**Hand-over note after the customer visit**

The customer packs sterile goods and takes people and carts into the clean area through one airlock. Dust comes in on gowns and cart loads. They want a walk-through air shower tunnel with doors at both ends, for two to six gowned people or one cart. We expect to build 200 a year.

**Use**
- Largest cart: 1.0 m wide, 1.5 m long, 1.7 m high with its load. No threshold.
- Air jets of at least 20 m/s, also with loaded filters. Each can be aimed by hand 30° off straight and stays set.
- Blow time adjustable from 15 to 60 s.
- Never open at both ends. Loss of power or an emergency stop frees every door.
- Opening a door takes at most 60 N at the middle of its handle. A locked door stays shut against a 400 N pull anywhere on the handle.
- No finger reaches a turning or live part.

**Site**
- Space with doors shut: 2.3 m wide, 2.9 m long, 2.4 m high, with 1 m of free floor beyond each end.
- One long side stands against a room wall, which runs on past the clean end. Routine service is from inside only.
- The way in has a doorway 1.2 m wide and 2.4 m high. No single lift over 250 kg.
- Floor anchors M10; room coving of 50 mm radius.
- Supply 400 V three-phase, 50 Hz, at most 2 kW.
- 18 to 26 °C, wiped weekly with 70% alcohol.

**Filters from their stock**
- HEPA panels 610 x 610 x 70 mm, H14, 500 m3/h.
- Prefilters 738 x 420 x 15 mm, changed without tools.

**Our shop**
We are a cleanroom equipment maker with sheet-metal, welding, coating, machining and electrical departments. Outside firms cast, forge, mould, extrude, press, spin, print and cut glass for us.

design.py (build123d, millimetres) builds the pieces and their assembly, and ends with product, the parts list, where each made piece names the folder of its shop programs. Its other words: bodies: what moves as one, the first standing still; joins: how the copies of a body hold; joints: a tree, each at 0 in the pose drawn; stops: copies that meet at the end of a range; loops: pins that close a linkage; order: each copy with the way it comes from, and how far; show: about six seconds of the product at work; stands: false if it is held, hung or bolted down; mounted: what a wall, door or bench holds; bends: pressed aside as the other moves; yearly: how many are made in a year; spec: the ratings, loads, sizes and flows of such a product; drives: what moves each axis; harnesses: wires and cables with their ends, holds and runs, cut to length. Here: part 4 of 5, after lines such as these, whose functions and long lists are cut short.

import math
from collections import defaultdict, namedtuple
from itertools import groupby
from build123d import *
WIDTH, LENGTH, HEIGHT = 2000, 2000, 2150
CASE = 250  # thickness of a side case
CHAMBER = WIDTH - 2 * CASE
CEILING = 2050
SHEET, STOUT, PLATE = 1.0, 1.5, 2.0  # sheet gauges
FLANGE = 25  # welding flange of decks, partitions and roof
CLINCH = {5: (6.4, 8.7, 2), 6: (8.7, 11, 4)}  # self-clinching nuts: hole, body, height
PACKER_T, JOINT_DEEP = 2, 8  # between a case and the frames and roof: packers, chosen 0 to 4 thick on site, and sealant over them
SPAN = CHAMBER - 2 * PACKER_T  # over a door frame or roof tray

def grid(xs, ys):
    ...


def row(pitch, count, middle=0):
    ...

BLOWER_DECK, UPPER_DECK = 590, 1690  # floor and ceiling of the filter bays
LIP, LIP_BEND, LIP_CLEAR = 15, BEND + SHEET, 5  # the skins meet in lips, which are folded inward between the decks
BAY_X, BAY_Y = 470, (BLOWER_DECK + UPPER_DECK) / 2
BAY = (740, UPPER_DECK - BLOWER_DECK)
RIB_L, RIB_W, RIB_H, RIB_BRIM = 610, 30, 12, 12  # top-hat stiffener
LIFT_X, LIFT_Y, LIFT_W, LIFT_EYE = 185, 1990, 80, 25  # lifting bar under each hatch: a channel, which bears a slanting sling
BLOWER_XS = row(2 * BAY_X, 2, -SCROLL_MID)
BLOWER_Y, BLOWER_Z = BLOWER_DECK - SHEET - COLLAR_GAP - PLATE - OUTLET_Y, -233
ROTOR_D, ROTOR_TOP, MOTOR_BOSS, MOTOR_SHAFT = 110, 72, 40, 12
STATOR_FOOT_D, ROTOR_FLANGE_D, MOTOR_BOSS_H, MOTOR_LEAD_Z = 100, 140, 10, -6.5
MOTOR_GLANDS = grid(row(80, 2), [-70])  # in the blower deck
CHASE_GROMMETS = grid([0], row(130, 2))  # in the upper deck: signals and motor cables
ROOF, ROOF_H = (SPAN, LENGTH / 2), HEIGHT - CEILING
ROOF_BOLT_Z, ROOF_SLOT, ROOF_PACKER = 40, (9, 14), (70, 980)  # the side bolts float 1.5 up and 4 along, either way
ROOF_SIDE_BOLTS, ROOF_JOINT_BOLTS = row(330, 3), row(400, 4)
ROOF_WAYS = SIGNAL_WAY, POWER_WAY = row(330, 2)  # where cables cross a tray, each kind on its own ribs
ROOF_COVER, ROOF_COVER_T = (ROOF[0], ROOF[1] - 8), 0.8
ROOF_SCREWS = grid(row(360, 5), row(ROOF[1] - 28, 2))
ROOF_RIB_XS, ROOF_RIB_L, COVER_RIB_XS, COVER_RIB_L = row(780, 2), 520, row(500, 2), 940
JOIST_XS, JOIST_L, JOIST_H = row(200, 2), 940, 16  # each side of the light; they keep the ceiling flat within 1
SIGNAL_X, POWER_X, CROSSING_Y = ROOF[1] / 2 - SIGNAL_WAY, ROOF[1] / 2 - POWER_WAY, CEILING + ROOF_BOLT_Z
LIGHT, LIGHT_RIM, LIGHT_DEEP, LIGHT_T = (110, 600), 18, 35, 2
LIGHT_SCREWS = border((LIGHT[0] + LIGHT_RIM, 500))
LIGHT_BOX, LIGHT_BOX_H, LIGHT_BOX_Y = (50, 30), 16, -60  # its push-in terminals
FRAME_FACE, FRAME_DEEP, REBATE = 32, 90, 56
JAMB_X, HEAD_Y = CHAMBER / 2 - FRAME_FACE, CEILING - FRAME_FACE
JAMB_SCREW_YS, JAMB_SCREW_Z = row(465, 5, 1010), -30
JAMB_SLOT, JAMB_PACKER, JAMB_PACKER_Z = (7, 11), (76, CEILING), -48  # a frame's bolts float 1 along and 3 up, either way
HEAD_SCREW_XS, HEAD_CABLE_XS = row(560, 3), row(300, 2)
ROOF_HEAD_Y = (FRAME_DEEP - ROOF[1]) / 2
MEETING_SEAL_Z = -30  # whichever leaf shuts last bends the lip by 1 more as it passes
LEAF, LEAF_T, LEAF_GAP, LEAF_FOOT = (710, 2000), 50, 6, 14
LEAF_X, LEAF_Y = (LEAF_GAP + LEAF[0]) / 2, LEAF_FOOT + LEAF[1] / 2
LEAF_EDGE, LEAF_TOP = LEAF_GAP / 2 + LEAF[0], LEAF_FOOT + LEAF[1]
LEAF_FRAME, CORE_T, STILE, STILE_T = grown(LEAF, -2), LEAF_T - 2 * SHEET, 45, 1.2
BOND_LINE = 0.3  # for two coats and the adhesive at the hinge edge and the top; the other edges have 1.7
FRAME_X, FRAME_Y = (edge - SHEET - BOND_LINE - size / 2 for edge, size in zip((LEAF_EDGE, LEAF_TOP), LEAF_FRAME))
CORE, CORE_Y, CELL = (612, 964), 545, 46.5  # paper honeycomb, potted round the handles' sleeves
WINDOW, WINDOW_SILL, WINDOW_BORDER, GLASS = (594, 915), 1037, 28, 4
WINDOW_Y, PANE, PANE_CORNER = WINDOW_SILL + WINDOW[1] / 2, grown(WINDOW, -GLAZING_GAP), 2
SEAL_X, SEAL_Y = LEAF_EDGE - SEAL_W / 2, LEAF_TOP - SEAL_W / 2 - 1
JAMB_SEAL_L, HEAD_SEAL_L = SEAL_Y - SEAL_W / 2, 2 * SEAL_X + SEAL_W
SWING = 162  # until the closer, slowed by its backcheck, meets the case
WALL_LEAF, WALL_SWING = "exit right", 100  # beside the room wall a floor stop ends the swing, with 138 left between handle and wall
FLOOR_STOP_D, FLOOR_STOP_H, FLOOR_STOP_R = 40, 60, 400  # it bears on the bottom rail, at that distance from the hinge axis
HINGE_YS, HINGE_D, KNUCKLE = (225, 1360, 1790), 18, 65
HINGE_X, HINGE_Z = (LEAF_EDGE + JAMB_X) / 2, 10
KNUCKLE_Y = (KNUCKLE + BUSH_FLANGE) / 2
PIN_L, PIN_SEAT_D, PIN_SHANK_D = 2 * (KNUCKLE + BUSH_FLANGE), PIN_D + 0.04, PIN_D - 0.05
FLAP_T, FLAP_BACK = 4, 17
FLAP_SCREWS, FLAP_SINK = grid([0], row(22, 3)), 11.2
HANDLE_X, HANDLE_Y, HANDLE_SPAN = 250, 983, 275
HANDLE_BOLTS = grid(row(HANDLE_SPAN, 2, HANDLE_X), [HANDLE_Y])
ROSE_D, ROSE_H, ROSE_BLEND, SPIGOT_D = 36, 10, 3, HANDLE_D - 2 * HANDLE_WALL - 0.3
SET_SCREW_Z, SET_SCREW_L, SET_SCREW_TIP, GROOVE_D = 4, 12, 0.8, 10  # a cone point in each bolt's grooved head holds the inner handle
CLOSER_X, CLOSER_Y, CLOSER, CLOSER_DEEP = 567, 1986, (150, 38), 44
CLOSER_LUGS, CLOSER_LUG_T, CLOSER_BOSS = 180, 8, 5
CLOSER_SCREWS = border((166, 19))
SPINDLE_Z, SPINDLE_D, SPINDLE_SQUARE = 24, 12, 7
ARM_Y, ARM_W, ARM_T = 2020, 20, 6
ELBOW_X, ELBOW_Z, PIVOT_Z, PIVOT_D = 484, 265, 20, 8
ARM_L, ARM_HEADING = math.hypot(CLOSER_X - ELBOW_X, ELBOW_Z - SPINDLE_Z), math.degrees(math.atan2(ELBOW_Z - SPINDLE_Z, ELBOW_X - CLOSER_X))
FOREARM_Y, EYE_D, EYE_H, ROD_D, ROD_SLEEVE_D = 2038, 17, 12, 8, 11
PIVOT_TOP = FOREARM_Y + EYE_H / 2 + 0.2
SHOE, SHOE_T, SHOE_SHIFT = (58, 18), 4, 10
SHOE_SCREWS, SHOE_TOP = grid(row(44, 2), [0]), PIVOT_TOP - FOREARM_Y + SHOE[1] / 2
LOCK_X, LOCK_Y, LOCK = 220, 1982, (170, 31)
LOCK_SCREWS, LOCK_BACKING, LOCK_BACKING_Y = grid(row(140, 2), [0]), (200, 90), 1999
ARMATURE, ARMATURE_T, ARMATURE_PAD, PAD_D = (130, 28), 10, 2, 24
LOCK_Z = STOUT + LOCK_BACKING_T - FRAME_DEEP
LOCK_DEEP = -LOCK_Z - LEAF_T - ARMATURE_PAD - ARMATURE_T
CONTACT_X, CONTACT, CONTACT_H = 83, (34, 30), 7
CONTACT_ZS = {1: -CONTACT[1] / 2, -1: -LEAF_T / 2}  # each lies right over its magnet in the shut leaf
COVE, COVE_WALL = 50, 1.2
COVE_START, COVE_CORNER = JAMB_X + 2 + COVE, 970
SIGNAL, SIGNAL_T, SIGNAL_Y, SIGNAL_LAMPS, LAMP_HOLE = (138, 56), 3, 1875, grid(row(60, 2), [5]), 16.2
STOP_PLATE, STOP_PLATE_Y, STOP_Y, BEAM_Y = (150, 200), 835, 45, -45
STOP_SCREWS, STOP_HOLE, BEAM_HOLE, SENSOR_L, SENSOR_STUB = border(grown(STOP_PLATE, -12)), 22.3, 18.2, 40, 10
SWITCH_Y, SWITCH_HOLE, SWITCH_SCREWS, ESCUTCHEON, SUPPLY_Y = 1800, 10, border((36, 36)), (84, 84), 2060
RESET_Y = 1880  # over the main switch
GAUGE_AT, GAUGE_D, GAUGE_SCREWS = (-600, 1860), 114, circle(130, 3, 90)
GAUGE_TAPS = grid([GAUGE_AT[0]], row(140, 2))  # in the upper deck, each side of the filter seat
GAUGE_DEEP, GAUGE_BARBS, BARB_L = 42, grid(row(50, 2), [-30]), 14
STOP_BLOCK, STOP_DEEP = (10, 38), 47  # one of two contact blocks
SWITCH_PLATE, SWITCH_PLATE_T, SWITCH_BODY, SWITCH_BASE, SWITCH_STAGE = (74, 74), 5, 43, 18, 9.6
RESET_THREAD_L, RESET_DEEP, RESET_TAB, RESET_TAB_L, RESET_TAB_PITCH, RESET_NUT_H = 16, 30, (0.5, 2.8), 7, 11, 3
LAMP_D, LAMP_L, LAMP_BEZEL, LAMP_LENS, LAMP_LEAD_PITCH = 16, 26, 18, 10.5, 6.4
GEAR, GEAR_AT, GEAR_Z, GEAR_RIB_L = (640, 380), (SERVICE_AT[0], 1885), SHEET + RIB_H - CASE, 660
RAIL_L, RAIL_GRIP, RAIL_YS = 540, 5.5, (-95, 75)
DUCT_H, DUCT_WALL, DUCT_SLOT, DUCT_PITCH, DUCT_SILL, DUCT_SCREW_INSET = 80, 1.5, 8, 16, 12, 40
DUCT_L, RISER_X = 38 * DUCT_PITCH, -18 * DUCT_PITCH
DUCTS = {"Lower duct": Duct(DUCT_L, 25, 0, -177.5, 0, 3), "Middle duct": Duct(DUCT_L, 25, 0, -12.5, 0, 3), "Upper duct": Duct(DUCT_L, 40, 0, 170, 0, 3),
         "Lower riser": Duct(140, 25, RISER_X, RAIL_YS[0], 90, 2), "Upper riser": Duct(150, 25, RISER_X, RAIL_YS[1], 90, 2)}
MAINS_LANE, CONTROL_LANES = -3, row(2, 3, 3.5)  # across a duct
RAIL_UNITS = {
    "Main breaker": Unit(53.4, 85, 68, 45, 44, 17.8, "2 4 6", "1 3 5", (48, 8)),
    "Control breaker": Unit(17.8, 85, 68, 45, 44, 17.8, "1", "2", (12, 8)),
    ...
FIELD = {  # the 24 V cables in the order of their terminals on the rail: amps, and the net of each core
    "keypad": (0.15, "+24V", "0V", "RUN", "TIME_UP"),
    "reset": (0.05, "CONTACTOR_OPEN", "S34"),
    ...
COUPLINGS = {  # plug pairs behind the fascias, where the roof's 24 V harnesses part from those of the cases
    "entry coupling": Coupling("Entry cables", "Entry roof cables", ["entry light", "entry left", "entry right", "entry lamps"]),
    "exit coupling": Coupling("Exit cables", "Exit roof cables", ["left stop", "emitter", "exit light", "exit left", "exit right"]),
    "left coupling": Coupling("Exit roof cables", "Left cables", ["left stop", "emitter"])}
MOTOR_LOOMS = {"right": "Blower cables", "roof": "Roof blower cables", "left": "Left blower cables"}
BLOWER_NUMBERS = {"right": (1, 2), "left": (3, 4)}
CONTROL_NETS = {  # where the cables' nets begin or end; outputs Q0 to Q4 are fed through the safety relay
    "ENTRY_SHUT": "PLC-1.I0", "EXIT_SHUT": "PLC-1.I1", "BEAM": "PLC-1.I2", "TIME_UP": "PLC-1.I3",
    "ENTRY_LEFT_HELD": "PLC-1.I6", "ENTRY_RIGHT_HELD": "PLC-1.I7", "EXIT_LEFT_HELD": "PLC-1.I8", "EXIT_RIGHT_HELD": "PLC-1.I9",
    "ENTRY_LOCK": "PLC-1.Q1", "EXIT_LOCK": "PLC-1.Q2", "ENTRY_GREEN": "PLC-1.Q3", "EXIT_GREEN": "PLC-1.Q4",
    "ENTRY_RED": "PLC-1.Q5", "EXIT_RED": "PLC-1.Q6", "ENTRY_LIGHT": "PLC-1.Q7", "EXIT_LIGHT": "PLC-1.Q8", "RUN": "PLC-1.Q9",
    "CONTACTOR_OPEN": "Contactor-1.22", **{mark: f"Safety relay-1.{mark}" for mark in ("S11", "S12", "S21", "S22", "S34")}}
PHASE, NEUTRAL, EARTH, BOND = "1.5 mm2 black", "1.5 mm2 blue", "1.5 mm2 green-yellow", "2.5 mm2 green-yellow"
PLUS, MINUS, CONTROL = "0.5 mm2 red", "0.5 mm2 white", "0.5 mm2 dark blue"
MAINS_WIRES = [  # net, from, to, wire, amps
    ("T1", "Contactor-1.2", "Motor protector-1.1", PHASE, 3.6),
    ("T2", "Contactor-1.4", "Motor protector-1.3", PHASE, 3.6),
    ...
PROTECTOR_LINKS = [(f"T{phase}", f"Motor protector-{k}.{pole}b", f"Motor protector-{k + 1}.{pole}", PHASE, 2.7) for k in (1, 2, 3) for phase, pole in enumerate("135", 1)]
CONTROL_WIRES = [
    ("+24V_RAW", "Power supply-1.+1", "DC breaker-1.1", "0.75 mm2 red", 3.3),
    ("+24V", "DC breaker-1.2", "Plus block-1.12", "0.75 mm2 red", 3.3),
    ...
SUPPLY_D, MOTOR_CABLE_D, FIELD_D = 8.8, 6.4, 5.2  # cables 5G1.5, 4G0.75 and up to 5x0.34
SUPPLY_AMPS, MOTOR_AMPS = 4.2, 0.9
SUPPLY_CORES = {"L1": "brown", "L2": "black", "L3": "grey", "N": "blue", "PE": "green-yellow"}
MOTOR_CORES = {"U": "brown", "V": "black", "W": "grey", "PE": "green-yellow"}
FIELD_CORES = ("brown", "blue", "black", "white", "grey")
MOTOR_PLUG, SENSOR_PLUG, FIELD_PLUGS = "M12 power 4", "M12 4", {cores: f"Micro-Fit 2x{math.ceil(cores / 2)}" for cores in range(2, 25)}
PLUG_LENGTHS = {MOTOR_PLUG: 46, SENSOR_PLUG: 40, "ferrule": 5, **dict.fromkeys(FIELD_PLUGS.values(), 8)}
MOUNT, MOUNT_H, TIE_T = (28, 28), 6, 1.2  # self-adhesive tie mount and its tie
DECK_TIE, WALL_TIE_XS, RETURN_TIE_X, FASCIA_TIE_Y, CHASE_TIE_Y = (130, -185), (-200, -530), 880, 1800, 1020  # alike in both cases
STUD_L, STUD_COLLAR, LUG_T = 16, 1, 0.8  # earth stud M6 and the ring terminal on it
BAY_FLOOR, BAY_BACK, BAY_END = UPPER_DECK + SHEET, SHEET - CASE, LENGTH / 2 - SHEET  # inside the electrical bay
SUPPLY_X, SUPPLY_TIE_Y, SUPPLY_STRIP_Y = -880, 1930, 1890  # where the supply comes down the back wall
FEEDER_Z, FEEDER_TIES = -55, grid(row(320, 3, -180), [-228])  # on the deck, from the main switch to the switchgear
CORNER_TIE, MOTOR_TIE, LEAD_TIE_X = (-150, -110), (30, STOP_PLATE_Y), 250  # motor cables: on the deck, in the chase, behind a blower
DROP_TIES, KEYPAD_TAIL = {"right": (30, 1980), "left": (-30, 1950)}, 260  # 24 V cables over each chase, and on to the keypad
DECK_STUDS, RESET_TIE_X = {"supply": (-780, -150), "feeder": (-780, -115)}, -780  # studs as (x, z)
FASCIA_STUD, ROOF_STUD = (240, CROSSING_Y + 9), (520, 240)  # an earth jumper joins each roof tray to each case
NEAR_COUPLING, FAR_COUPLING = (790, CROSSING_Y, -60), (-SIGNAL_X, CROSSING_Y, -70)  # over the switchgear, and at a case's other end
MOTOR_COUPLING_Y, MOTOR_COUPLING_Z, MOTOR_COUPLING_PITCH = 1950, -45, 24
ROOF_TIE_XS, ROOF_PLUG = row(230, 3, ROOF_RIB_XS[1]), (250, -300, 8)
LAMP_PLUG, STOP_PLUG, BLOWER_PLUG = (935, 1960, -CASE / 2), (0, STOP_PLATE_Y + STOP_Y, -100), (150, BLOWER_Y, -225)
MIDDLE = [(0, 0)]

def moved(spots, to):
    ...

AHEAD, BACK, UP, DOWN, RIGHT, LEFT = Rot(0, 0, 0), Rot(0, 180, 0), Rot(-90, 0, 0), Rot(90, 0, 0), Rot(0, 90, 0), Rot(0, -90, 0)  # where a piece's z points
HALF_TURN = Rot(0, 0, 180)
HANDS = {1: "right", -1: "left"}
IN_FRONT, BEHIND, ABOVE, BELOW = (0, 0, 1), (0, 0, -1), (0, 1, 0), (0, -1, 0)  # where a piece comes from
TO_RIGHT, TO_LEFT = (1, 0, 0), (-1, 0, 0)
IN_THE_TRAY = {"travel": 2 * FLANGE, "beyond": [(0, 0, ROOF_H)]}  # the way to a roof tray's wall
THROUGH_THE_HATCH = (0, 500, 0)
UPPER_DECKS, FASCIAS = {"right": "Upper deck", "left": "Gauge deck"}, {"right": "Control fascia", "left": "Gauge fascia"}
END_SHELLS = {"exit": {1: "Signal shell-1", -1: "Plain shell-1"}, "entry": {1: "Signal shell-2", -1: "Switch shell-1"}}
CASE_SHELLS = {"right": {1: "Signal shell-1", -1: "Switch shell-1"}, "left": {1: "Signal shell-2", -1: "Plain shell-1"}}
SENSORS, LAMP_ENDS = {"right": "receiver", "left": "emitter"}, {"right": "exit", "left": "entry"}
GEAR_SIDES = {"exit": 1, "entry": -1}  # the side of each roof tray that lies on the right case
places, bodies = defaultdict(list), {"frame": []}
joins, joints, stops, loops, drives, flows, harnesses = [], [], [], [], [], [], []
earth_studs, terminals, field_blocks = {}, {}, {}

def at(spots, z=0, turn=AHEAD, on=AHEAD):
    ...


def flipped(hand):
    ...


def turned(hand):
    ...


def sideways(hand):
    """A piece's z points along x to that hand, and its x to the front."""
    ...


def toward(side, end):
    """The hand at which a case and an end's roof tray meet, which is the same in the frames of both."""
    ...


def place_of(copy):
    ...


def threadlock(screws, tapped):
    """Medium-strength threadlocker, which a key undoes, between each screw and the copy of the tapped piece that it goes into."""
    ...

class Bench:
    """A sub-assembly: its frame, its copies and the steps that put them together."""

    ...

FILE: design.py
def door_frame(end, name):
    """Welds the frame and screws it between the cases; gives each hand's lock magnet."""
    frame, magnets, jambs = Bench(f"{name} frame", end.frame), {}, {}
    header = frame.put("Header")
    for hand in HANDS:
        frame.put("Clinch nut M5", at(moved(SHOE_SCREWS, (hand * (ELBOW_X - SHOE_SHIFT), FOREARM_Y)), -STOUT, BACK), to=[header], by="press")
    top = Bench(f"{name} header back", end.frame * Pos(0, CEILING, -FRAME_DEEP / 2) * DOWN)
    back = top.put("Header back", to=[header], by="weld")
    top.put("Clinch nut M5", at(grid(HEAD_SCREW_XS, [0]), STOUT), to=[back], by="press")
    top.put("Lock backing", at(grid(row(2 * LOCK_X, 2), [STOUT - FRAME_DEEP / 2]), CEILING - LOCK_BACKING_Y, UP), to=[back], by="weld")
    frame.take(top, (0, 100, 0))
    for hand, word in HANDS.items():
        outside = (hand, 0, 0)
        jambs[hand] = frame.put(f"{word.title()} jamb", way=outside, to=[header], by="weld")
        frame.put("Hinge backing", [Pos(hand * (JAMB_X + STOUT), y - KNUCKLE_Y, -LEAF_T / 2) * sideways(hand) for y in HINGE_YS], travel=50, to=[jambs[hand]], by="weld")
        frame.put("Jamb back", Pos(hand * (SPAN - STOUT) / 2, 0, -FRAME_DEEP / 2) * RIGHT, outside, to=[jambs[hand]], by="weld")
    frame.put("Head seal", Pos(0, SEAL_Y, -REBATE) * Rot(0, 0, 90), travel=70, to=[header], by="glue")
    for hand in HANDS:
        frame.put("Jamb seal", Pos(hand * SEAL_X, JAMB_SEAL_L / 2, -REBATE) * turned(hand), travel=70, to=[jambs[hand]], by="glue")
        magnets[hand] = frame.put("Lock magnet", Pos(hand * LOCK_X, LOCK_Y, LOCK_Z), travel=100)
        frame.put("Screw M4x12", at(moved(LOCK_SCREWS, (hand * LOCK_X, LOCK_Y)), -FRAME_DEEP, BACK))
        frame.put("Door contact", Pos(hand * CONTACT_X, HEAD_Y, CONTACT_ZS[hand]) * DOWN, to=[header], by="snap")  # in a film of sealant
    end.take(frame, (0, 0, FRAME_DEEP + 20))
    for hand in HANDS:
        end.put("Jamb packer", Pos(hand * (SPAN + PACKER_T) / 2, 0, JAMB_PACKER_Z) * RIGHT, IN_FRONT, FRAME_DEEP + 20)
        end.put("Frame screw", [Pos(hand * (SPAN / 2 - STOUT), y, JAMB_SCREW_Z) * sideways(-hand) for y in JAMB_SCREW_YS], travel=70)
        end.put("Hole plug", [Pos(hand * JAMB_X, y, JAMB_SCREW_Z) * sideways(-hand) for y in JAMB_SCREW_YS], to=[jambs[hand]], by="snap")
    return magnets


def hinge_half(onto, hand, y, on_leaf):
    """A knuckle welded to its flap, screwed to the leaf's edge (upper half, with the pin) or the jamb (lower half, with two bushes)."""
    half = Bench(f"hinge half {len(places['Hinge flap']) + 1}", onto.frame)
    y += KNUCKLE_Y if on_leaf else -KNUCKLE_Y
    seat = Pos(hand * (LEAF_EDGE if on_leaf else JAMB_X), y, -LEAF_T / 2) * sideways(hand if on_leaf else -hand)
    flap, axis = half.put("Hinge flap", seat), Pos(hand * HINGE_X, y, HINGE_Z)
    barrel = half.put("Leaf knuckle" if on_leaf else "Frame knuckle", axis * UP, IN_FRONT, to=[flap], by="weld")
    for piece, turn in [("Hinge pin", UP)] if on_leaf else [("Hinge bush", UP), ("Hinge bush", DOWN)]:
        half.put(piece, axis * turn * Pos(0, 0, KNUCKLE / 2), travel=PIN_L + 10, to=[barrel], by="press")
    onto.within(seat).take(half, (0, 0, 30))
    threadlock(onto.put("Hinge screw", at(FLAP_SCREWS, FLAP_T, on=seat)), "Hinge backing")


def handle(face, rose):
    grip = Bench(f"handle {len(places['Handle']) + 1}", face.frame)
    tube = grip.put("Handle", Pos(0, 0, ROSE_H))
    grip.put(rose, at(grid(row(HANDLE_SPAN, 2), [0])), BEHIND, to=[tube], by="weld")
    face.take(grip, (0, 0, 30))


def bonded_leaf(name, frame, hand):
    """The welded channel frame, core and window spacer are pressed between the two skins; then it is glazed."""
    leaf = Bench(name, frame)
    core = leaf.within(Pos(0, 0, -LEAF_T / 2) * flipped(hand))
    (near, far), (low, high), wall = row(LEAF_FRAME[0], 2, FRAME_X), row(LEAF_FRAME[1], 2, FRAME_Y), SHEET + BOND_LINE + STILE_T
    top = core.put("Top rail", Pos(FRAME_X, high) * HALF_TURN)
    leaf.put("Closer backing", Pos(hand * CLOSER_X, CLOSER_Y, -wall) * BACK, BELOW, 50, [top], "weld")
    leaf.put("Armature backing", Pos(hand * LOCK_X, LOCK_Y, wall - LEAF_T), BELOW, 50, [top], "weld")
    stile = core.put("Hinge stile", Pos(far, FRAME_Y) * Rot(0, 0, 90), TO_RIGHT, 60, [top], "weld")
    core.put("Hinge backing", [Pos(far - STILE_T, y + KNUCKLE_Y) * LEFT for y in HINGE_YS], travel=60, to=[stile], by="weld")
    meeting = core.put("Meeting stile", Pos(near, FRAME_Y) * Rot(0, 0, -90), TO_LEFT, 60, [top], "weld")
    edge = [top, stile, meeting, core.put("Bottom rail", Pos(FRAME_X, low), BELOW, 60, [stile, meeting], "weld")]
    inner = leaf.put(f"{HANDS[hand].title()} inner skin", Pos(hand * LEAF_X, LEAF_Y, -LEAF_T), BEHIND, to=edge, by="glue")
    window = leaf.within(Pos(hand * LEAF_X, WINDOW_Y, -LEAF_T / 2))
    spacers = [window.put("Upright spacer" if k % 2 else "Level spacer", Rot(0, 0, 90 * k) * Pos(0, -WINDOW[1 - k % 2] / 2), travel=60, to=[inner], by="glue") for k in range(4)]
    filling = core.put("Honeycomb core", Pos(LEAF_X, CORE_Y, -CORE_T / 2), (0, 0, hand), 60, [inner], "glue")
    leaf.put("Handle sleeve", [Pos(hand * x, y, SHEET - LEAF_T) for x, y in HANDLE_BOLTS], travel=60, to=[filling], by="glue")
    outer = leaf.put(f"{HANDS[hand].title()} outer skin", Pos(hand * LEAF_X, LEAF_Y) * BACK, IN_FRONT, 60, [*edge, *spacers, filling], "glue")
    for face in (turn * Pos(0, 0, LEAF_T / 2 - GLASS) for turn in (AHEAD, BACK)):
        window.put("Pane", face, to=[window.gun("Glazing sealant", face, spacers)], by="glue")
    core.put("Door sweep", Pos(LEAF_X, LEAF_FOOT), BELOW, to=[outer], by="glue")
    leaf.put("Door magnet", Pos(hand * CONTACT_X, LEAF_TOP, CONTACT_ZS[hand]) * DOWN, ABOVE, to=[top], by="glue")
    if hand < 0:
        leaf.put("Meeting seal", Pos(-LEAF_GAP / 2, LEAF_Y, MEETING_SEAL_Z) * RIGHT, to=[outer], by="glue")  # with silicone adhesive
    return leaf


def door_leaf(end, name, hand, magnet, shell):
    for y in HINGE_YS:
        hinge_half(end, hand, y, False)
    leaf = bonded_leaf(name, end.frame, hand)
    outside = leaf.within(Pos(hand * HANDLE_X, HANDLE_Y))
    inside, bolts = outside.within(Pos(0, 0, -LEAF_T) * BACK), grid(row(HANDLE_SPAN, 2), [0])
    handle(outside, "Outer rose")
    inside.put("Handle bolt", at(bolts), travel=80)
    handle(inside, "Inner rose")
    threadlock(inside.put("Handle set screw", at(moved(bolts, (0, -GROOVE_D / 2 - SET_SCREW_L)), SET_SCREW_Z, DOWN)), "Inner rose")
    lock = leaf.within(Pos(hand * LOCK_X, LOCK_Y, -LEAF_T) * BACK)
    lock.put("Armature pad")
    armature = lock.put("Lock armature", Pos(0, 0, ARMATURE_PAD))
    threadlock(lock.put("Armature screw", at(MIDDLE, ARMATURE_PAD + ARMATURE_T - 0.5)), "Armature backing")
    for y in HINGE_YS:
        hinge_half(leaf, hand, y, True)
    closer = leaf.within(Pos(hand * CLOSER_X, CLOSER_Y))
    heading = UP * Rot(0, 0, hand * (90 - ARM_HEADING) - 90)
    housing = closer.put("Closer body", turned(hand))
    turning = [closer.put("Closer spindle", Pos(0, 0, SPINDLE_Z) * heading, along_with=True),
               closer.put("Closer cap", Pos(0, -CLOSER[1] / 2 - CLOSER_BOSS - 0.2, SPINDLE_Z) * DOWN, along_with=True)]
    threadlock(closer.put("Screw M5x16", at(CLOSER_SCREWS, CLOSER_LUG_T), travel=60), "Closer backing")

    pivot, opening_way = (hand * HINGE_X, HINGE_YS[1], HINGE_Z), (0, hand, 0)
    end.take(leaf, (0, KNUCKLE + 10, 0), (0, 0, 200), turn={"at": end.point(*pivot), "axis": end.way(opening_way), "angle": 90})  # lowered into its hinges while open
    shoe = end.within(Pos(hand * ELBOW_X, FOREARM_Y, PIVOT_Z) * UP)
    shoe.put(f"{HANDS[hand].title()} shoe", Pos(0, 0, -SHOE[1] / 2), (0, -1, 0))
    end.put("Screw M5x8", at(moved(SHOE_SCREWS, (hand * (ELBOW_X - SHOE_SHIFT), FOREARM_Y)), SHOE_T), travel=40)
    arm = end.within(Pos(hand * CLOSER_X, ARM_Y, SPINDLE_Z) * heading)
    turning += [arm.put("Closer arm"), *threadlock(arm.put("Screw M5x8", at(MIDDLE, ARM_T)), "Closer spindle")]
    forearm = shoe.put("Closer forearm", Rot(0, 0, -90))
    threadlock(shoe.put("Screw M5x8", at(MIDDLE, PIVOT_TOP - FOREARM_Y)), f"{HANDS[hand].title()} shoe")
    turning += threadlock(arm.put("Screw M5x8", at([(ARM_L, 0)], PIVOT_TOP - ARM_Y)), "Closer arm")

    swing, limit = SWING, [housing, shell]
    if name == WALL_LEAF:
        opened = Pos(HINGE_X, 0, HINGE_Z) * Rot(0, WALL_SWING, 0)
        post = end.put("Floor stop", opened * Pos(-FLOOR_STOP_R, 0, FLOOR_STOP_D / 2 - HINGE_Z) * UP)
        swing, limit = WALL_SWING, [next(c for c in leaf.copies if c.startswith("Right outer skin")), post]
    end.joint(name, "hinge", [c for c in leaf.copies if c not in turning], pivot, opening_way, range=[0, swing])  # the spring inside the closer shuts it
    end.joint(f"{name} arm", "hinge", turning, (hand * CLOSER_X, CLOSER_Y, SPINDLE_Z), ABOVE, on=name)
    end.joint(f"{name} forearm", "hinge", [forearm], (hand * ELBOW_X, FOREARM_Y, PIVOT_Z), ABOVE)
    loops.append({"between": [f"{name} forearm", f"{name} arm"], "at": end.point(hand * ELBOW_X, FOREARM_Y, ELBOW_Z), "axis": [0, 0, 1]})
    stops.append({"joint": name, "at": 0, "between": [armature, magnet]})
    stops.append({"joint": name, "at": swing, "between": limit})

def fit_roof(roof, name):
    """Bolts a tray between the cases; gives its ribs by their places."""
    unit = Bench(f"{name} roof", roof.frame)
    pan = unit.put("Roof tray")
    unit.put("Ceiling joist", at(grid(JOIST_XS, [0]), SHEET, Rot(0, 0, 90)), travel=ROOF_H, to=[pan], by="weld")
    spots = grid(ROOF_RIB_XS, ROOF_WAYS)
    ribs = unit.put("Lacing rib", at(spots, SHEET), travel=ROOF_H, to=[pan], by="weld")
    for side in FASCIAS:
        earth_studs[f"{name} roof {side}"] = unit.put("Earth stud", Pos(toward(side, name) * ROOF_STUD[0], ROOF_STUD[1], SHEET), travel=ROOF_H, to=[pan], by="weld")
    unit.put("Header grommet", at(grid(HEAD_CABLE_XS, [ROOF_HEAD_Y]), SHEET), to=[pan], by="snap")
    unit.put("Light housing", way=BEHIND, travel=50)
    unit.put("Light diffuser", along_with=True)
    unit.put("Tapping screw", at(LIGHT_SCREWS, -LIGHT_T, BACK))
    roof.take(unit, (0, 0, ROOF_H + 20))
    for hand in HANDS:
        inner = hand * (ROOF[0] / 2 - SHEET)
        roof.put("Roof packer", Pos(hand * (SPAN + PACKER_T) / 2, 0, ROOF_BOLT_Z) * RIGHT, IN_FRONT, ROOF_H + 20)
        roof.put("Roof bolt", at(grid([inner], ROOF_SIDE_BOLTS), ROOF_BOLT_Z, sideways(-hand)), **IN_THE_TRAY)
        fascia = FASCIAS[HANDS[hand if name == "exit" else -hand]]
        roof.put("Snap grommet", at(grid([hand * CHAMBER / 2], ROOF_WAYS), ROOF_BOLT_Z, sideways(-hand)), to=[f"{fascia}-1"], by="snap", **IN_THE_TRAY)
    roof.put("Frame screw", at(grid(HEAD_SCREW_XS, [ROOF_HEAD_Y]), SHEET))
    return dict(zip(spots, ribs))


def cover_roof(roof, name):
    cover = Bench(f"{name} roof cover", roof.frame * Pos(0, 0, ROOF_H))
    sheet = cover.put("Roof cover")
    cover.put("Cover rib", at(grid(COVER_RIB_XS, [0]), turn=BACK * Rot(0, 0, 90)), to=[sheet], by="weld")
    roof.take(cover, (0, 0, 30))
    roof.put("Tapping screw", at(ROOF_SCREWS, ROOF_H + ROOF_COVER_T))


def fit_coving(end):
    right, left = END_SHELLS["exit"].values()
    end.put("Side cove", Pos(-WIDTH / 2, 0) * LEFT, to=[left, END_SHELLS["entry"][1]], by="glue")
    end.put("Left cove", Pos(-WIDTH / 2, 0), travel=60, to=[left], by="glue")
    end.put("Cove end", Pos(-COVE_START, 0) * UP * Rot(0, 0, -90), IN_FRONT, 60, [left], "glue")
    strip = end.put("Right cove", Pos(COVE_START, 0), to=[right], by="glue")
    end.put("Cove end", Pos(COVE_START, 0) * UP * HALF_TURN, IN_FRONT, 60, [right], "glue")
    end.put("Cove corner", Pos(COVE_CORNER, 0), travel=60, to=[right, strip], by="glue")
    end.put("Wall cove", Pos(COVE_CORNER + COVE, COVE) * Rot(0, 0, 90), travel=60, to=[right], by="glue")


# ---------------------------------------------------------------- wiring

class Loom:
    """A harness: its ends and holds, the runs between them, and the wires and cables that lie in these."""

    def __init__(self, name):
        self.name, self.ends, self.holds, self.runs, self.wires, self.cables = name, {}, {}, [], [], []

    def end(self, name, by, frame, point, out, **words):
        self.ends[name] = {"by": by, "at": frame.point(*point), "along" if by == "strip" else "out": frame.way(out), **words}
        return name

    def ring(self, stud, frame, out):
        seat = Bench(stud, place_of(earth_studs[stud]))
        self.ends[f"{stud} stud"] = {"on": earth_studs[stud], "by": "ring M6", "at": seat.point(0, 0, STUD_COLLAR), "out": frame.way(out), "row": seat.way(IN_FRONT)}
        return f"{stud} stud"

    def hold(self, name, frame, point, along, **words):
        self.holds[name] = {"at": frame.point(*point), "along": frame.way(along), **words}
        return name

    def passage(self, stop, toward):
        """Where the free cable begins at an end or hold, and the way it leaves toward a point."""
        words = self.ends.get(stop) or self.holds[stop]
        point, way = Vector(words["at"]), Vector(words.get("out") or words["along"])
        if "out" in words:
            return point + way * PLUG_LENGTHS.get(words["by"], 0), way
        return point, way if way.dot(Vector(toward) - point) > 0 else -way

    def lay(self, *via, tied=False):
        """Springy cable from stop to stop, cut to the length of a smooth curve through the points between; gives the last stop."""
        spots = [(self.ends.get(stop) or self.holds[stop])["at"] if isinstance(stop, str) else stop for stop in via]
        stops = [k for k, stop in enumerate(via) if isinstance(stop, str)]
        for a, b in zip(stops, stops[1:]):
            (start, leaving), (finish, back) = self.passage(via[a], spots[a + 1]), self.passage(via[b], spots[b - 1])
            curve = Edge.make_spline([start, *spots[a + 1:b], finish], [leaving, -back], scale=b == a + 1)
            run = [via[a], math.ceil(round(curve.length, 1)), *via[a + 1:b + 1]]
            self.runs.append({"via": run, "cover": "ties"} if tied else run)
        return via[-1]

    def dress(self, *via, duct=None):
        self.runs.append({"via": [stop for stop, _ in groupby(via)], "dressed": True, **({"in": f"{duct}-1"} if duct else {})})

    def wire(self, net, start, finish, kind, amps=0):
        self.wires.append([net, start, finish, kind, 0 if net == "PE" else amps])

    def cable(self, kind, start, finish, nets, start_pins, finish_pins, colours, amps):
        cores = [[net, *core, 0 if net == "PE" else amps] for net, *core in zip(nets, start_pins, finish_pins, colours)]
        self.cables.append({"kind": kind, "from": start, "to": finish, "cores": cores})

    def fit(self, bench):
        """Lays it after the bench's last step."""
        harnesses.append({**vars(self), "after": bench.steps[-1]["put"][0]})


class Bay:
    """A case's electrical bay: tie mounts on its walls, each with the hold for a bundle of that diameter."""

    def __init__(self, case, side):
        self.case, self.side, self.point = case, side, case.point
        self.plate = case.within(Pos(*GEAR_AT, GEAR_Z))

    def mount(self, loom, name, wall, point, normal, along, d, way_out=None):
        clear = Vector(point) + Vector(normal) * FLANGE
        shaft = LIFT_X + MOUNT[0] if abs(abs(clear.X) - LIFT_X) < 2 * FLANGE else min(max(abs(clear.X), 100), 850)
        to_hatch = (math.copysign(shaft, clear.X) - clear.X, 0, -70 - clear.Z)
        seat = Plane(point, x_dir=along, z_dir=normal).location
        mount = self.case.put("Tie mount", seat, travel=FLANGE, to=[wall], by="glue", beyond=way_out or [to_hatch, THROUGH_THE_HATCH])
        return loom.hold(f"{self.side} {name}", self.case, Vector(point) + Vector(normal) * (MOUNT_H + d / 2), along, tie=mount)

    def back(self, loom, name, x, y, along, d, **words):
        return self.mount(loom, name, CASE_SHELLS[self.side][1 if x > 0 else -1], (x, y, BAY_BACK), IN_FRONT, along, d, **words)

    def front(self, loom, name, x, y, along, d):
        return self.mount(loom, name, f"{FASCIAS[self.side]}-1", (x, y, -SHEET), BEHIND, along, d)

    def floor(self, loom, name, x, z, d):
        return self.mount(loom, name, f"{UPPER_DECKS[self.side]}-1", (x, BAY_FLOOR, z), ABOVE, TO_RIGHT, d)


def bundle(d, count):
    return 1.2 * d * math.sqrt(count)


def nearest_duct(mouth):
    return min((name for name, duct in DUCTS.items() if not duct.turn), key=lambda name: abs(DUCTS[name].y - mouth.Y))


def into_duct(mouth, lane, spread=0.25):
    """The corners of a wire from a terminal through the nearest slot to a lane across its duct; wires in one slot keep some of their spread."""
    duct = DUCTS[nearest_duct(mouth)]
    way = math.copysign(1, duct.y - mouth.Y)
    start, wall = mouth.Y + way * PLUG_LENGTHS["ferrule"], duct.y - way * duct.wide / 2
    slot = DUCT_PITCH * round(mouth.X / DUCT_PITCH)
    x, jog = slot + (mouth.X - slot) * spread, (wall - start) / 4
    return [(mouth.X, start + jog, mouth.Z), (x, wall - jog, mouth.Z), (x, duct.y + lane, mouth.Z)]


def ferrule(loom, plate, terminal):
    copy, mark = terminal.split(".")
    mouth = terminals[terminal]
    return loom.end(f"{copy}:{mark}", "ferrule", plate, mouth, ABOVE if DUCTS[nearest_duct(mouth)].y > mouth.Y else BELOW, on=copy)


def terminal_wires():
    """From the inner side of the cables' terminals: supplies in a star from their blocks, other nets in a chain."""
    taken = {terminal for wire in MAINS_WIRES + CONTROL_WIRES for terminal in wire[1:3]}
    spare = lambda block: (terminal for terminal, mouth in terminals.items() if terminal.startswith(block) and mouth.Y < RAIL_YS[1] and terminal not in taken)
    stars, chains = {"+24V": (spare("Plus block"), PLUS), "0V": (spare("Minus block"), MINUS)}, dict(CONTROL_NETS)
    for name, (amps, *nets) in FIELD.items():
        for way, net in enumerate(nets, 1):
            terminal = f"{field_blocks[name]}.{way}"
            if net in stars:
                yield net, next(stars[net][0]), f"{terminal}a", stars[net][1], amps
            elif net in chains:
                yield net, chains[net], f"{terminal}a", CONTROL, amps
            chains[net] = f"{terminal}b"


def wire_switchgear(plate):
    """Single wires in the ducts, each in a lane (across, deep) of its own: mains along one wall, 24 V along the other."""
    kinds = (("Switchgear mains", MAINS_WIRES, grid([MAINS_LANE], range(70, 20, -4))),
             ("Protector links", PROTECTOR_LINKS, 3 * grid(row(3.2, 3), [DUCT_H / 2])),
             ("Switchgear 24 V", [*terminal_wires(), *CONTROL_WIRES], [(across, deep) for deep in row(2.5, 23, 44) for across in CONTROL_LANES]))
    for name, wires, lanes in kinds:
        loom = Loom(name)
        for (net, *pair, kind, amps), (across, deep) in zip(wires, lanes):
            start, finish = (ferrule(loom, plate, terminal) for terminal in pair)
            first, last = (into_duct(terminals[terminal], across) for terminal in pair)
            (x0, y0, _), (x1, y1, _) = first[-1], last[-1]
            ramp = 2 * DUCT_PITCH
            if y0 != y1:
                corners = [(x0 - ramp, y0), (RISER_X, y0), (RISER_X, y1), (x1 - ramp, y1)]
            else:
                corners = [(x0 + math.copysign(ramp, x1 - x0), y0), (x1 - math.copysign(ramp, x1 - x0), y1)] if abs(x1 - x0) > 2.5 * ramp else []
            points = [*first, *((x, y, deep) for x, y in corners), *reversed(last)]
            loom.dress(start, *(plate.point(*point) for point in points), finish, duct=y0 == y1 and abs(x1 - x0) > 0.3 * DUCT_L and nearest_duct(terminals[pair[0]]))
            loom.wire(net, f"{start}.1", f"{finish}.1", kind, amps)
        loom.fit(plate)


def fan_out(loom, plate, name, x, deep, cores, size, amps):
    """The end of a cable in the lower duct, stripped at x; cores: each one's net, colour and terminal."""
    y = DUCTS["Lower duct"].y + MAINS_LANE
    strip = loom.end(name, "strip", plate, (x, y, deep), TO_RIGHT)
    for net, colour, terminal in cores:
        end = ferrule(loom, plate, terminal)
        loom.dress(strip, plate.point(x + DUCT_SLOT, y, deep), *(plate.point(*point) for point in reversed(into_duct(terminals[terminal], MAINS_LANE))), end)
        loom.wire(net, f"{strip}.{net}", f"{end}.1", f"{size} mm2 {colour}", amps)
    return strip


def to_main_switch(loom, case, strip, corners, side, nets):
    """Four cores from where the jacket ends to the switch's line side (-1, toward the back wall) or load side (1)."""
    stages = row(SWITCH_STAGE, 2, SWITCH_BASE + SWITCH_STAGE - BAY_END)
    x, z = sum(stages) / 2, (side * SWITCH_BODY - CASE) / 2
    poles = dict(zip("1357" if side < 0 else "2468", (case.point(*spot, z) for spot in grid(stages, row(SWITCH_BODY / 2, 2, SWITCH_Y)))))
    switch = loom.end("main switch", "ferrule", case, (x, SWITCH_Y, z), (0, 0, side), on="Switch body-1", pins=poles)
    loom.dress(strip, *(case.point(*corner) for corner in corners(x)), switch)
    for pole, net, colour in zip(poles, nets, SUPPLY_CORES.values()):
        loom.wire(net, f"{strip}.{net}", f"{switch}.{pole}", f"1.5 mm2 {colour}", SUPPLY_AMPS)


def fit_earth_nuts(bench, studs):
    for stud in studs:
        bench.put("Earth nut", bench.frame.inverse() * place_of(earth_studs[stud]) * Pos(0, 0, STUD_COLLAR + LUG_T))


def wire_supply(bay):
    case, lug = bay.case, BAY_FLOOR + 3
    loom, z = Loom("Supply"), BAY_BACK + MOUNT_H + SUPPLY_D / 2
    nets = [net if net == "PE" else f"{net}_IN" for net in SUPPLY_CORES]
    room = loom.end("room", "open", case, (-LENGTH / 2 - 90, HEIGHT, -CASE / 2), BELOW)
    gland = loom.hold("gland", case, (-LENGTH / 2 - 10, SUPPLY_Y, -CASE / 2), TO_RIGHT, by="Supply gland-1")
    strip = loom.lay(room, gland, bay.back(loom, "supply", SUPPLY_X, SUPPLY_TIE_Y, BELOW, SUPPLY_D), loom.end("strip", "strip", case, (SUPPLY_X, SUPPLY_STRIP_Y, z), BELOW))
    loom.cable("5G1.5 cable", room, strip, nets, nets, nets, SUPPLY_CORES.values(), SUPPLY_AMPS)
    to_main_switch(loom, case, strip, lambda x: [(SUPPLY_X, SWITCH_Y, z), (x, SWITCH_Y, z)], -1, nets)
    loom.dress(strip, case.point(SUPPLY_X, lug, z), case.point(DECK_STUDS["supply"][0], lug, z), loom.ring("supply", case, BEHIND))
    loom.wire("PE", "strip.PE", "supply stud.1", EARTH)
    loom.fit(case)

    loom, y, z = Loom("Feeder"), BAY_FLOOR + MOUNT_H + SUPPLY_D / 2, FEEDER_Z
    strip = loom.end("strip", "strip", case, (SUPPLY_X - 20, y, z), TO_LEFT)
    to_main_switch(loom, case, strip, lambda x: [(x, y, z), (x, SWITCH_Y, z)], 1, SUPPLY_CORES)
    loom.dress(strip, case.point(SUPPLY_X - 45, y, z), case.point(SUPPLY_X - 45, lug, DECK_STUDS["feeder"][1]), loom.ring("feeder", case, TO_LEFT))
    loom.wire("PE", "strip.PE", "feeder stud.1", EARTH)
    ties = [bay.floor(loom, f"deck {k}", *spot, SUPPLY_D) for k, spot in enumerate([(SUPPLY_X + 20, z), *FEEDER_TIES], 1)]
    ends = ("Main breaker-1.1", "Main breaker-1.3", "Main breaker-1.5", "Neutral terminal-1.1", "Earth terminal-1.1")
    inner = fan_out(loom, bay.plate, "inner strip", terminals[ends[-1]].X - 45, 14, zip(SUPPLY_CORES, SUPPLY_CORES.values(), ends), 1.5, SUPPLY_AMPS)
    loom.lay(strip, *ties, bay.plate.point(-DUCT_L / 2, DUCTS["Lower duct"].y + MAINS_LANE, 14), inner)
    loom.cable("5G1.5 cable", strip, inner, SUPPLY_CORES, SUPPLY_CORES, SUPPLY_CORES, SUPPLY_CORES.values(), SUPPLY_AMPS)
    loom.fit(case)
    fit_earth_nuts(case, DECK_STUDS)


def cross_roof(loom, roof, name, ribs, y, bundles):
    """Ties on a tray's ribs from the right case to the left, and the runs between them, over the light; bundles: the diameter at each."""
    xs = [GEAR_SIDES[name] * x for x in (*reversed(ROOF_TIE_XS), *(-x for x in ROOF_TIE_XS))]
    ties = [loom.hold(f"roof {k}", roof, (x, y, SHEET + RIB_H + TIE_T + d / 2), TO_RIGHT, tie=ribs[ROOF_RIB_XS[x > 0], y]) for k, (x, d) in enumerate(zip(xs, bundles), 1)]
    loom.lay(*ties[:3], roof.point(0, y, LIGHT_DEEP + 15), ties[3], tied=True)
    loom.lay(*ties[3:], tied=bundles[-1] > bundle(FIELD_D, 1))
    return ties


def through_fascia(bay, x, *inside):
    """The points from a bay's side to the middle of one of the fascia's grommets."""
    return [bay.point(*point) for point in (*inside, (x, CROSSING_Y, -4))]


def motor_nets(number):
    return [net if net == "PE" else f"{net}{number}" for net in MOTOR_CORES]


def motor_cable(loom, number, start, finish, start_pins="1234", finish_pins="1234"):
    loom.cable("4G0.75 cable", start, finish, motor_nets(number), start_pins, finish_pins, MOTOR_CORES.values(), MOTOR_AMPS)


def motor_couplings(loom, bay, out, other):
    """One half of each plug pair behind a fascia, where the left blowers' cables part; gives each one's end and x by its blower."""
    xs = row(MOTOR_COUPLING_PITCH, 2, toward(bay.side, "entry") * POWER_X)
    return {k: (loom.end(f"{bay.side} coupling {k}", MOTOR_PLUG, bay.case, (x, MOTOR_COUPLING_Y, MOTOR_COUPLING_Z), out,
                         mates=f"{MOTOR_LOOMS[other]}.{bay.side} coupling {k}", keyed="numbered sleeves"), x) for k, x in zip(BLOWER_NUMBERS["left"], xs)}


def wire_blowers(bay):
    """A case's motor cables: down the chase to its own blowers, and along the fascia to the plugs of the roof's harness."""
    loom, plate, controls, pair = Loom(MOTOR_LOOMS[bay.side]), bay.plate, bay.side == "right", bundle(MOTOR_CABLE_D, 2)
    deck = bay.floor(loom, "deck", *DECK_TIE, bundle(MOTOR_CABLE_D, 4) if controls else pair)
    corner = [bay.floor(loom, "corner", *CORNER_TIE, pair)] if controls else []
    riser = loom.lay(deck, *corner, bay.front(loom, "fascia", toward(bay.side, "entry") * POWER_X, FASCIA_TIE_Y, ABOVE, pair), tied=True)
    couplings = {k: loom.lay(riser, end) for k, (end, _) in motor_couplings(loom, bay, BELOW, "roof").items()}

    z, sockets = -CASE / 2 - CHASE_GROMMETS[1][1], {}
    chase = bay.back(loom, "chase", *MOTOR_TIE, BELOW, pair, way_out=[(0, 0, CASE)])
    loom.lay(deck, bay.point(40, BAY_FLOOR + 35, z), bay.point(0, UPPER_DECK - 4, z), bay.point(0, UPPER_DECK - 100, z), chase, tied=True)
    for k, hand, x in zip(BLOWER_NUMBERS[bay.side], (-1, 1), BLOWER_XS):
        (gland_x, z), mouth = MOTOR_GLANDS[hand > 0], (hand * BLOWER_PLUG[0], *BLOWER_PLUG[1:])
        gland = loom.hold(f"gland {k}", bay.case, (gland_x, BLOWER_DECK - 8, z - CASE / 2), BELOW, by=f"Motor gland-{k}")
        sockets[k] = loom.lay(chase, gland, loom.end(f"blower {k}", MOTOR_PLUG, bay.case, mouth, (-hand, 0, 0), mates=f"Blower {k} lead.plug", fitted_in_place=True))

        lead = Loom(f"Blower {k} lead")
        motor = lead.end("motor", "lead", bay.case, (x - hand * MOTOR_BOSS / 2, BLOWER_Y, BLOWER_Z + MOTOR_LEAD_Z), (-hand, 0, 0), on=f"Motor stator-{k}")
        tie = bay.back(lead, "wall", hand * LEAD_TIE_X, BLOWER_Y, TO_RIGHT, MOTOR_CABLE_D, way_out=[(0, 0, CASE)])
        plug = lead.lay(motor, tie, lead.end("plug", MOTOR_PLUG, bay.case, mouth, (hand, 0, 0), mates=f"{loom.name}.{sockets[k]}"))
        motor_cable(lead, k, plug, motor, finish_pins=MOTOR_CORES)
        lead.fit(bay.case)

    if controls:
        duct = loom.hold("duct", plate, (-DUCT_L / 2, DUCTS["Lower duct"].y - 2, 32), TO_RIGHT)
        loom.lay(duct, deck, tied=True)
        for k, socket in (sockets | couplings).items():
            ends, deep = [*(f"Motor protector-{k}.{pole}" for pole in "246"), f"Earth terminal-{k + 1}.1"], 15 + 7 * k
            strip = fan_out(loom, plate, f"strip {k}", terminals[ends[0]].X - 40, deep, zip(motor_nets(k), MOTOR_CORES.values(), ends), 0.75, MOTOR_AMPS)
            loom.dress(duct, plate.point(RISER_X + 3 * DUCT_PITCH, DUCTS["Lower duct"].y + MAINS_LANE, deep), strip, duct="Lower duct")
            motor_cable(loom, k, strip, socket, motor_nets(k))
    else:
        for k, socket in sockets.items():
            motor_cable(loom, k, couplings[k], socket)
    loom.fit(bay.case)


def wire_roof_power(bays, roof, ribs):
    """The left blowers' cables cross in the entry's roof tray, with a plug through the grommet at each end."""
    loom = Loom(MOTOR_LOOMS["roof"])
    ties, ends = cross_roof(loom, roof, "entry", ribs, POWER_WAY, [bundle(MOTOR_CABLE_D, 2)] * 6), defaultdict(list)
    for bay, tie in zip(bays.values(), (ties[0], ties[-1])):
        grommet = toward(bay.side, "entry") * POWER_X
        for k, (end, x) in motor_couplings(loom, bay, ABOVE, bay.side).items():
            loom.lay(end, bay.point(x, CEILING, MOTOR_COUPLING_Z), bay.point((2 * grommet + x) / 3, CROSSING_Y - 5, -4), tie)
            ends[k].append(end)
    for k, pair in ends.items():
        motor_cable(loom, k, *pair)
    loom.fit(roof)


def wire_roof_bond(bay, roof, name):
    loom, hand, (x, y), (stud_x, high) = Loom(f"{name.capitalize()} {bay.side} bond"), toward(bay.side, name), ROOF_STUD, FASCIA_STUD
    studs = f"{bay.side} case {name}", f"{name} roof {bay.side}"
    inside = [bay.point(hand * along, high, z) for along, z in ((stud_x + 35, -4), (stud_x + 55, -25), (POWER_X, -25))]
    outside = [roof.point(*point) for point in ((hand * (x + 190), POWER_WAY, high - CEILING), (hand * (x + 40), y, 4))]
    loom.dress(loom.ring(studs[0], bay.case, (hand, 0, 0)), *inside, *outside, loom.ring(studs[1], roof, (hand, 0, 0)))
    loom.wire("PE", *(f"{stud} stud.1" for stud in studs), BOND)
    loom.fit(roof)
    fit_earth_nuts(roof, studs)


def pipe_gauge(bay):
    """The gauge reads the pressure drop across the HEPA filter under it."""
    loom, case = Loom("Gauge hoses"), bay.case
    for k, (name, barb, (x, tap)) in enumerate(zip(("low", "high"), moved(GAUGE_BARBS, GAUGE_AT), GAUGE_TAPS), 1):
        z = -CASE / 2 - tap
        port = loom.end(f"{name} port", "fitting", case, (*barb, -GAUGE_DEEP - BARB_L), BEHIND, on="Gauge case-1")
        nipple = loom.end(f"{name} tap", "fitting", case, (x, BAY_FLOOR + CLINCH[5][2] + BARB_L, z), ABOVE, on=f"Hose nipple-{k}")
        loom.lay(port, case.point(barb[0], barb[1] - 35, z / 2 - 67), nipple)
        loom.cables.append({"kind": "PU hose 6x4", "d": 6, "from": port, "to": nipple})
    loom.fit(case)


def field_looms(name):
    """The harnesses that a 24 V cable runs through; those up to the entry's lamps leave the upper duct toward the entry."""
    first = "Entry cables" if list(FIELD).index(name) <= list(FIELD).index("entry lamps") else "Exit cables"
    return [first, *(coupling.plug for coupling in COUPLINGS.values() if name in coupling.cables)]


def cores(*names):
    return sum(len(FIELD[name]) - 1 for name in names)


def pigtail(name, frame, mouth, out, by, branches, trunk=()):
    """Short wires from two units to one plug, whose housing goes on last. branches: each one's name, copy, point, way out, row, pitch,
    pins in the plug and corners; trunk: the corners of the way that they share, from where they meet."""
    loom, (amps, *nets) = Loom(f"{name.capitalize()} leads"), FIELD[name]
    fork = plug = loom.end("plug", FIELD_PLUGS[cores(name)], frame, mouth, out, mates=f"{field_looms(name)[-1]}.{name}", fitted_in_place=True)
    if trunk:
        fork = loom.hold("fork", frame, trunk[0], ABOVE)
        loom.dress(fork, *(frame.point(*corner) for corner in trunk[1:]), plug)
    for unit, copy, point, way, across, pitch, pins, corners in branches:
        loom.dress(loom.end(unit, by, frame, point, way, on=copy, row=frame.way(across), pitch=pitch), *(frame.point(*corner) for corner in corners), fork)
        for lead, (pin, colour) in enumerate(zip(pins, ("red", "black", "white")), 1):
            loom.wire(nets[pin - 1], f"{plug}.{pin}", f"{unit}.{lead}", f"AWG22 {colour}", amps)
    loom.fit(frame)


def wire_stop_button(case, side, contacts):
    (_, y, mouth), z = STOP_PLUG, PLATE + 8 - STOP_DEEP
    pigtail(f"{side} stop", case, STOP_PLUG, IN_FRONT, "ferrule", [
        (unit, contacts, (0, y + up * STOP_BLOCK[1] / 2, z), (0, up, 0), TO_RIGHT, STOP_BLOCK[0], pins, [(0, y + up * 36, z), (0, y + up * 36, z - 18), (0, y, mouth + 22)])
        for unit, up, pins in (("in", 1, (1, 3)), ("out", -1, (2, 4)))])


def wire_lamps(bay, number):
    (x, y, z), tip = LAMP_PLUG, LENGTH / 2 + SIGNAL_T + SHEET - LAMP_L
    pigtail(f"{LAMP_ENDS[bay.side]} lamps", bay.case, LAMP_PLUG, BELOW, "lead", [
        (colour, f"{colour.title()} lamp-{number}", (tip, SIGNAL_Y + up, z - across), TO_LEFT, IN_FRONT, LAMP_LEAD_PITCH, pins, [(x, SIGNAL_Y + up, z - across), (x, y - 25, z)])
        for colour, (across, up), pins in zip(("red", "green"), SIGNAL_LAMPS, ((1, 2), (3, 4)))])


def wire_header(end, name, hand, number):
    """A leaf's lock and contact, up through the header's grommet to a plug in the roof."""
    x, z, lock_z = hand * HEAD_CABLE_XS[1], -FRAME_DEEP / 2, LOCK_Z + LOCK_DEEP / 2
    mouth = Vector(hand * ROOF_PLUG[0], CEILING + ROOF_PLUG[2], -ROOF[1] / 2 - ROOF_PLUG[1])
    contact = Vector(hand * CONTACT_X, HEAD_Y + CONTACT_H, CONTACT_ZS[hand] - CONTACT[1] / 3)
    pigtail(f"{name} {HANDS[hand]}", end, mouth, IN_FRONT, "lead", [
        ("lock", f"Lock magnet-{number}", (x, LOCK_Y + LOCK[1] / 2, lock_z), ABOVE, TO_RIGHT, 2, (1, 2, 5), [(x, HEAD_Y + 10, lock_z), (x, HEAD_Y + 10, z)]),
        ("contact", f"Door contact-{number}", contact, ABOVE, IN_FRONT, 2, (3, 4), [contact + Vector(0, 10), (x, HEAD_Y + 8, z)])],
        trunk=[(x, HEAD_Y + 20, z), (x, CEILING + 16, z), mouth + Vector(0, 0, 40)])


def field_pins(name, end):
    """A cable's pins at one of its ends; in a coupling they follow those of the cables before it."""
    names = COUPLINGS[end].cables if end in COUPLINGS else [name]
    return [str(cores(*names[:names.index(name)]) + k + 1) for k in range(cores(name))]


def field_cable(loom, name, end, pins=None):
    amps, *nets = FIELD[name]
    start = next((key for key, coupling in COUPLINGS.items() if coupling.plug == loom.name), f"{name} terminals")
    loom.cable(f"{len(nets)}x0.34 grey cable", start, end, nets, field_pins(name, start), pins or field_pins(name, end), FIELD_CORES, amps)
    return end


def couple(loom, name, bay, mouth, out):
    """The harness's half of a coupling; at the socket its cables end."""
    socket, plug, cables = COUPLINGS[name]
    for cable in cables if loom.name == socket else ():
        field_cable(loom, cable, name)
    return loom.end(name, FIELD_PLUGS[cores(*cables)], bay.case, mouth, out, row=bay.case.way(ABOVE), mates=f"{plug if loom.name == socket else socket}.{name}")


def field_plug(loom, name, frame, mouth, out):
    return field_cable(loom, name, loom.end(name, FIELD_PLUGS[cores(name)], frame, mouth, out, mates=f"{name.capitalize()} leads.plug"))


def leave_terminals(loom, plate, way):
    """The harness's cables from their terminals along the upper duct to its end."""
    duct, names = DUCTS["Upper duct"], [name for name in FIELD if field_looms(name)[0] == loom.name]
    outlet = loom.hold("duct", plate, (way * DUCT_L / 2, duct.y + 9.5, 28), TO_RIGHT)
    for name, (across, deep) in zip(names[::-way], grid((6, 13), row(6.5, 4, 28))):
        block = field_blocks[name]
        mouth = (terminals[f"{block}.1"] + terminals[f"{block}.{cores(name)}"]) / 2
        end = loom.end(f"{name} terminals", "ferrule", plate, mouth, ABOVE, on=block, row=plate.way(TO_RIGHT), pitch=RAIL_UNITS["Terminal block"].pitch)
        first, *corners = into_duct(mouth, across, 0)
        points = [first, *((x, y, deep) for x, y, _ in corners)]
        loom.dress(end, *(plate.point(*point) for point in points), outlet, duct="Upper duct")
    return outlet


def wire_chase(loom, bay, start, hand):
    """Stop button and beam sensor: down the chase to a tie above their plate, with slack to take that off."""
    z, number = -CASE / 2 - CHASE_GROMMETS[0][1], {"right": 2, "left": 7}[bay.side]
    wall, way_out = hand * (BAY_X - BAY[0] / 2 - SHEET), [(-hand * 60, STOP_PLATE_Y - CHASE_TIE_Y, 0), (0, 0, CASE)]
    tie = bay.mount(loom, "chase", f"Partition-{number}", (wall, CHASE_TIE_Y, z - 15), (-hand, 0, 0), BELOW, bundle(FIELD_D, 2), way_out)
    loom.lay(start, bay.point(0, UPPER_DECK, z), bay.point(hand * 10, UPPER_DECK - 200, z), tie, tied=True)
    loom.lay(tie, bay.point(hand * 65, STOP_PLUG[1] - 25, -100), bay.point(hand * 25, STOP_PLUG[1] - 20, -160), field_plug(loom, f"{bay.side} stop", bay.case, STOP_PLUG, BEHIND))
    name, y = SENSORS[bay.side], STOP_PLATE_Y + BEAM_Y
    sensor = loom.end(name, SENSOR_PLUG, bay.case, (0, y, PLATE - SENSOR_L - SENSOR_STUB), BEHIND, on=f"Beam {name}-1")
    loom.lay(tie, bay.point(hand * 70, y - 25, -80), bay.point(hand * 25, y - 25, -150), field_cable(loom, name, sensor, "134"))


def wire_roof(loom, roof, name, ribs, onward):
    """Light and leaves of one end; onward: how many cables go on to the left case."""
    side = GEAR_SIDES[name]
    ties = cross_roof(loom, roof, name, ribs, SIGNAL_WAY, [bundle(FIELD_D, onward + more) for more in (3, 3, 1, 1, 0, 0)])
    light = loom.end(f"{name} light", "ferrule", roof, (side * LIGHT_BOX[0] / 2, LIGHT_BOX_Y, LIGHT_DEEP + LIGHT_BOX_H / 2), (side, 0, 0),
                     on=f"Light housing-{1 if name == 'exit' else 2}", row=roof.way(ABOVE), pitch=5)
    loom.lay(ties[1], field_cable(loom, light, light))
    for tie, hand in ((ties[1], side), (ties[3], -side)):
        loom.lay(tie, field_plug(loom, f"{name} {HANDS[hand]}", roof, (hand * ROOF_PLUG[0], *ROOF_PLUG[1:]), ABOVE))
    return ties


def wire_entry(bay):
    """The right case's 24 V cables toward the entry."""
    loom = Loom("Entry cables")
    wall = [bay.back(loom, f"wall {k}", x, CROSSING_Y, TO_LEFT, bundle(FIELD_D, count)) for k, (x, count) in enumerate([(DECK_TIE[0], 8), *grid(WALL_TIE_XS, [5])], 1)]
    drop = bay.back(loom, "drop", *DROP_TIES["right"], BELOW, bundle(FIELD_D, 3))
    over_lips = bay.point(0, CROSSING_Y, 2 * LIP - CASE)
    loom.lay(leave_terminals(loom, bay.plate, -1), wall[0], over_lips, *wall[1:], couple(loom, "entry coupling", bay, FAR_COUPLING, BEHIND), tied=True)
    loom.lay(wall[0], drop, tied=True)
    wire_chase(loom, bay, drop, 1)
    loom.ends["keypad"] = {"board": "Keypad board-1", "ref": "J1"}
    loom.runs.append([drop, KEYPAD_TAIL, field_cable(loom, "keypad", "keypad")])
    tabs = loom.end("reset", "spade 2.8", bay.case, (RESET_DEEP + RESET_TAB_L - LENGTH / 2, RESET_Y, -CASE / 2), TO_RIGHT,
                    on="Reset body-1", row=bay.case.way(IN_FRONT), pitch=RESET_TAB_PITCH)
    loom.lay(wall[-1], bay.back(loom, "reset", RESET_TIE_X, SUPPLY_TIE_Y + 60, BELOW, FIELD_D), field_cable(loom, "reset", tabs))
    loom.fit(bay.case)


def wire_exit(bay):
    """The right case's 24 V cables toward the exit."""
    loom = Loom("Exit cables")
    duct = leave_terminals(loom, bay.plate, 1)
    loom.lay(duct, field_plug(loom, "exit lamps", bay.case, LAMP_PLUG, ABOVE))
    end = bay.mount(loom, "end", CASE_SHELLS["right"][1], (BAY_END, CROSSING_Y, -CASE / 2), TO_LEFT, IN_FRONT, bundle(FIELD_D, 5))
    loom.lay(duct, end, couple(loom, "exit coupling", bay, NEAR_COUPLING, TO_RIGHT), tied=True)
    loom.fit(bay.case)
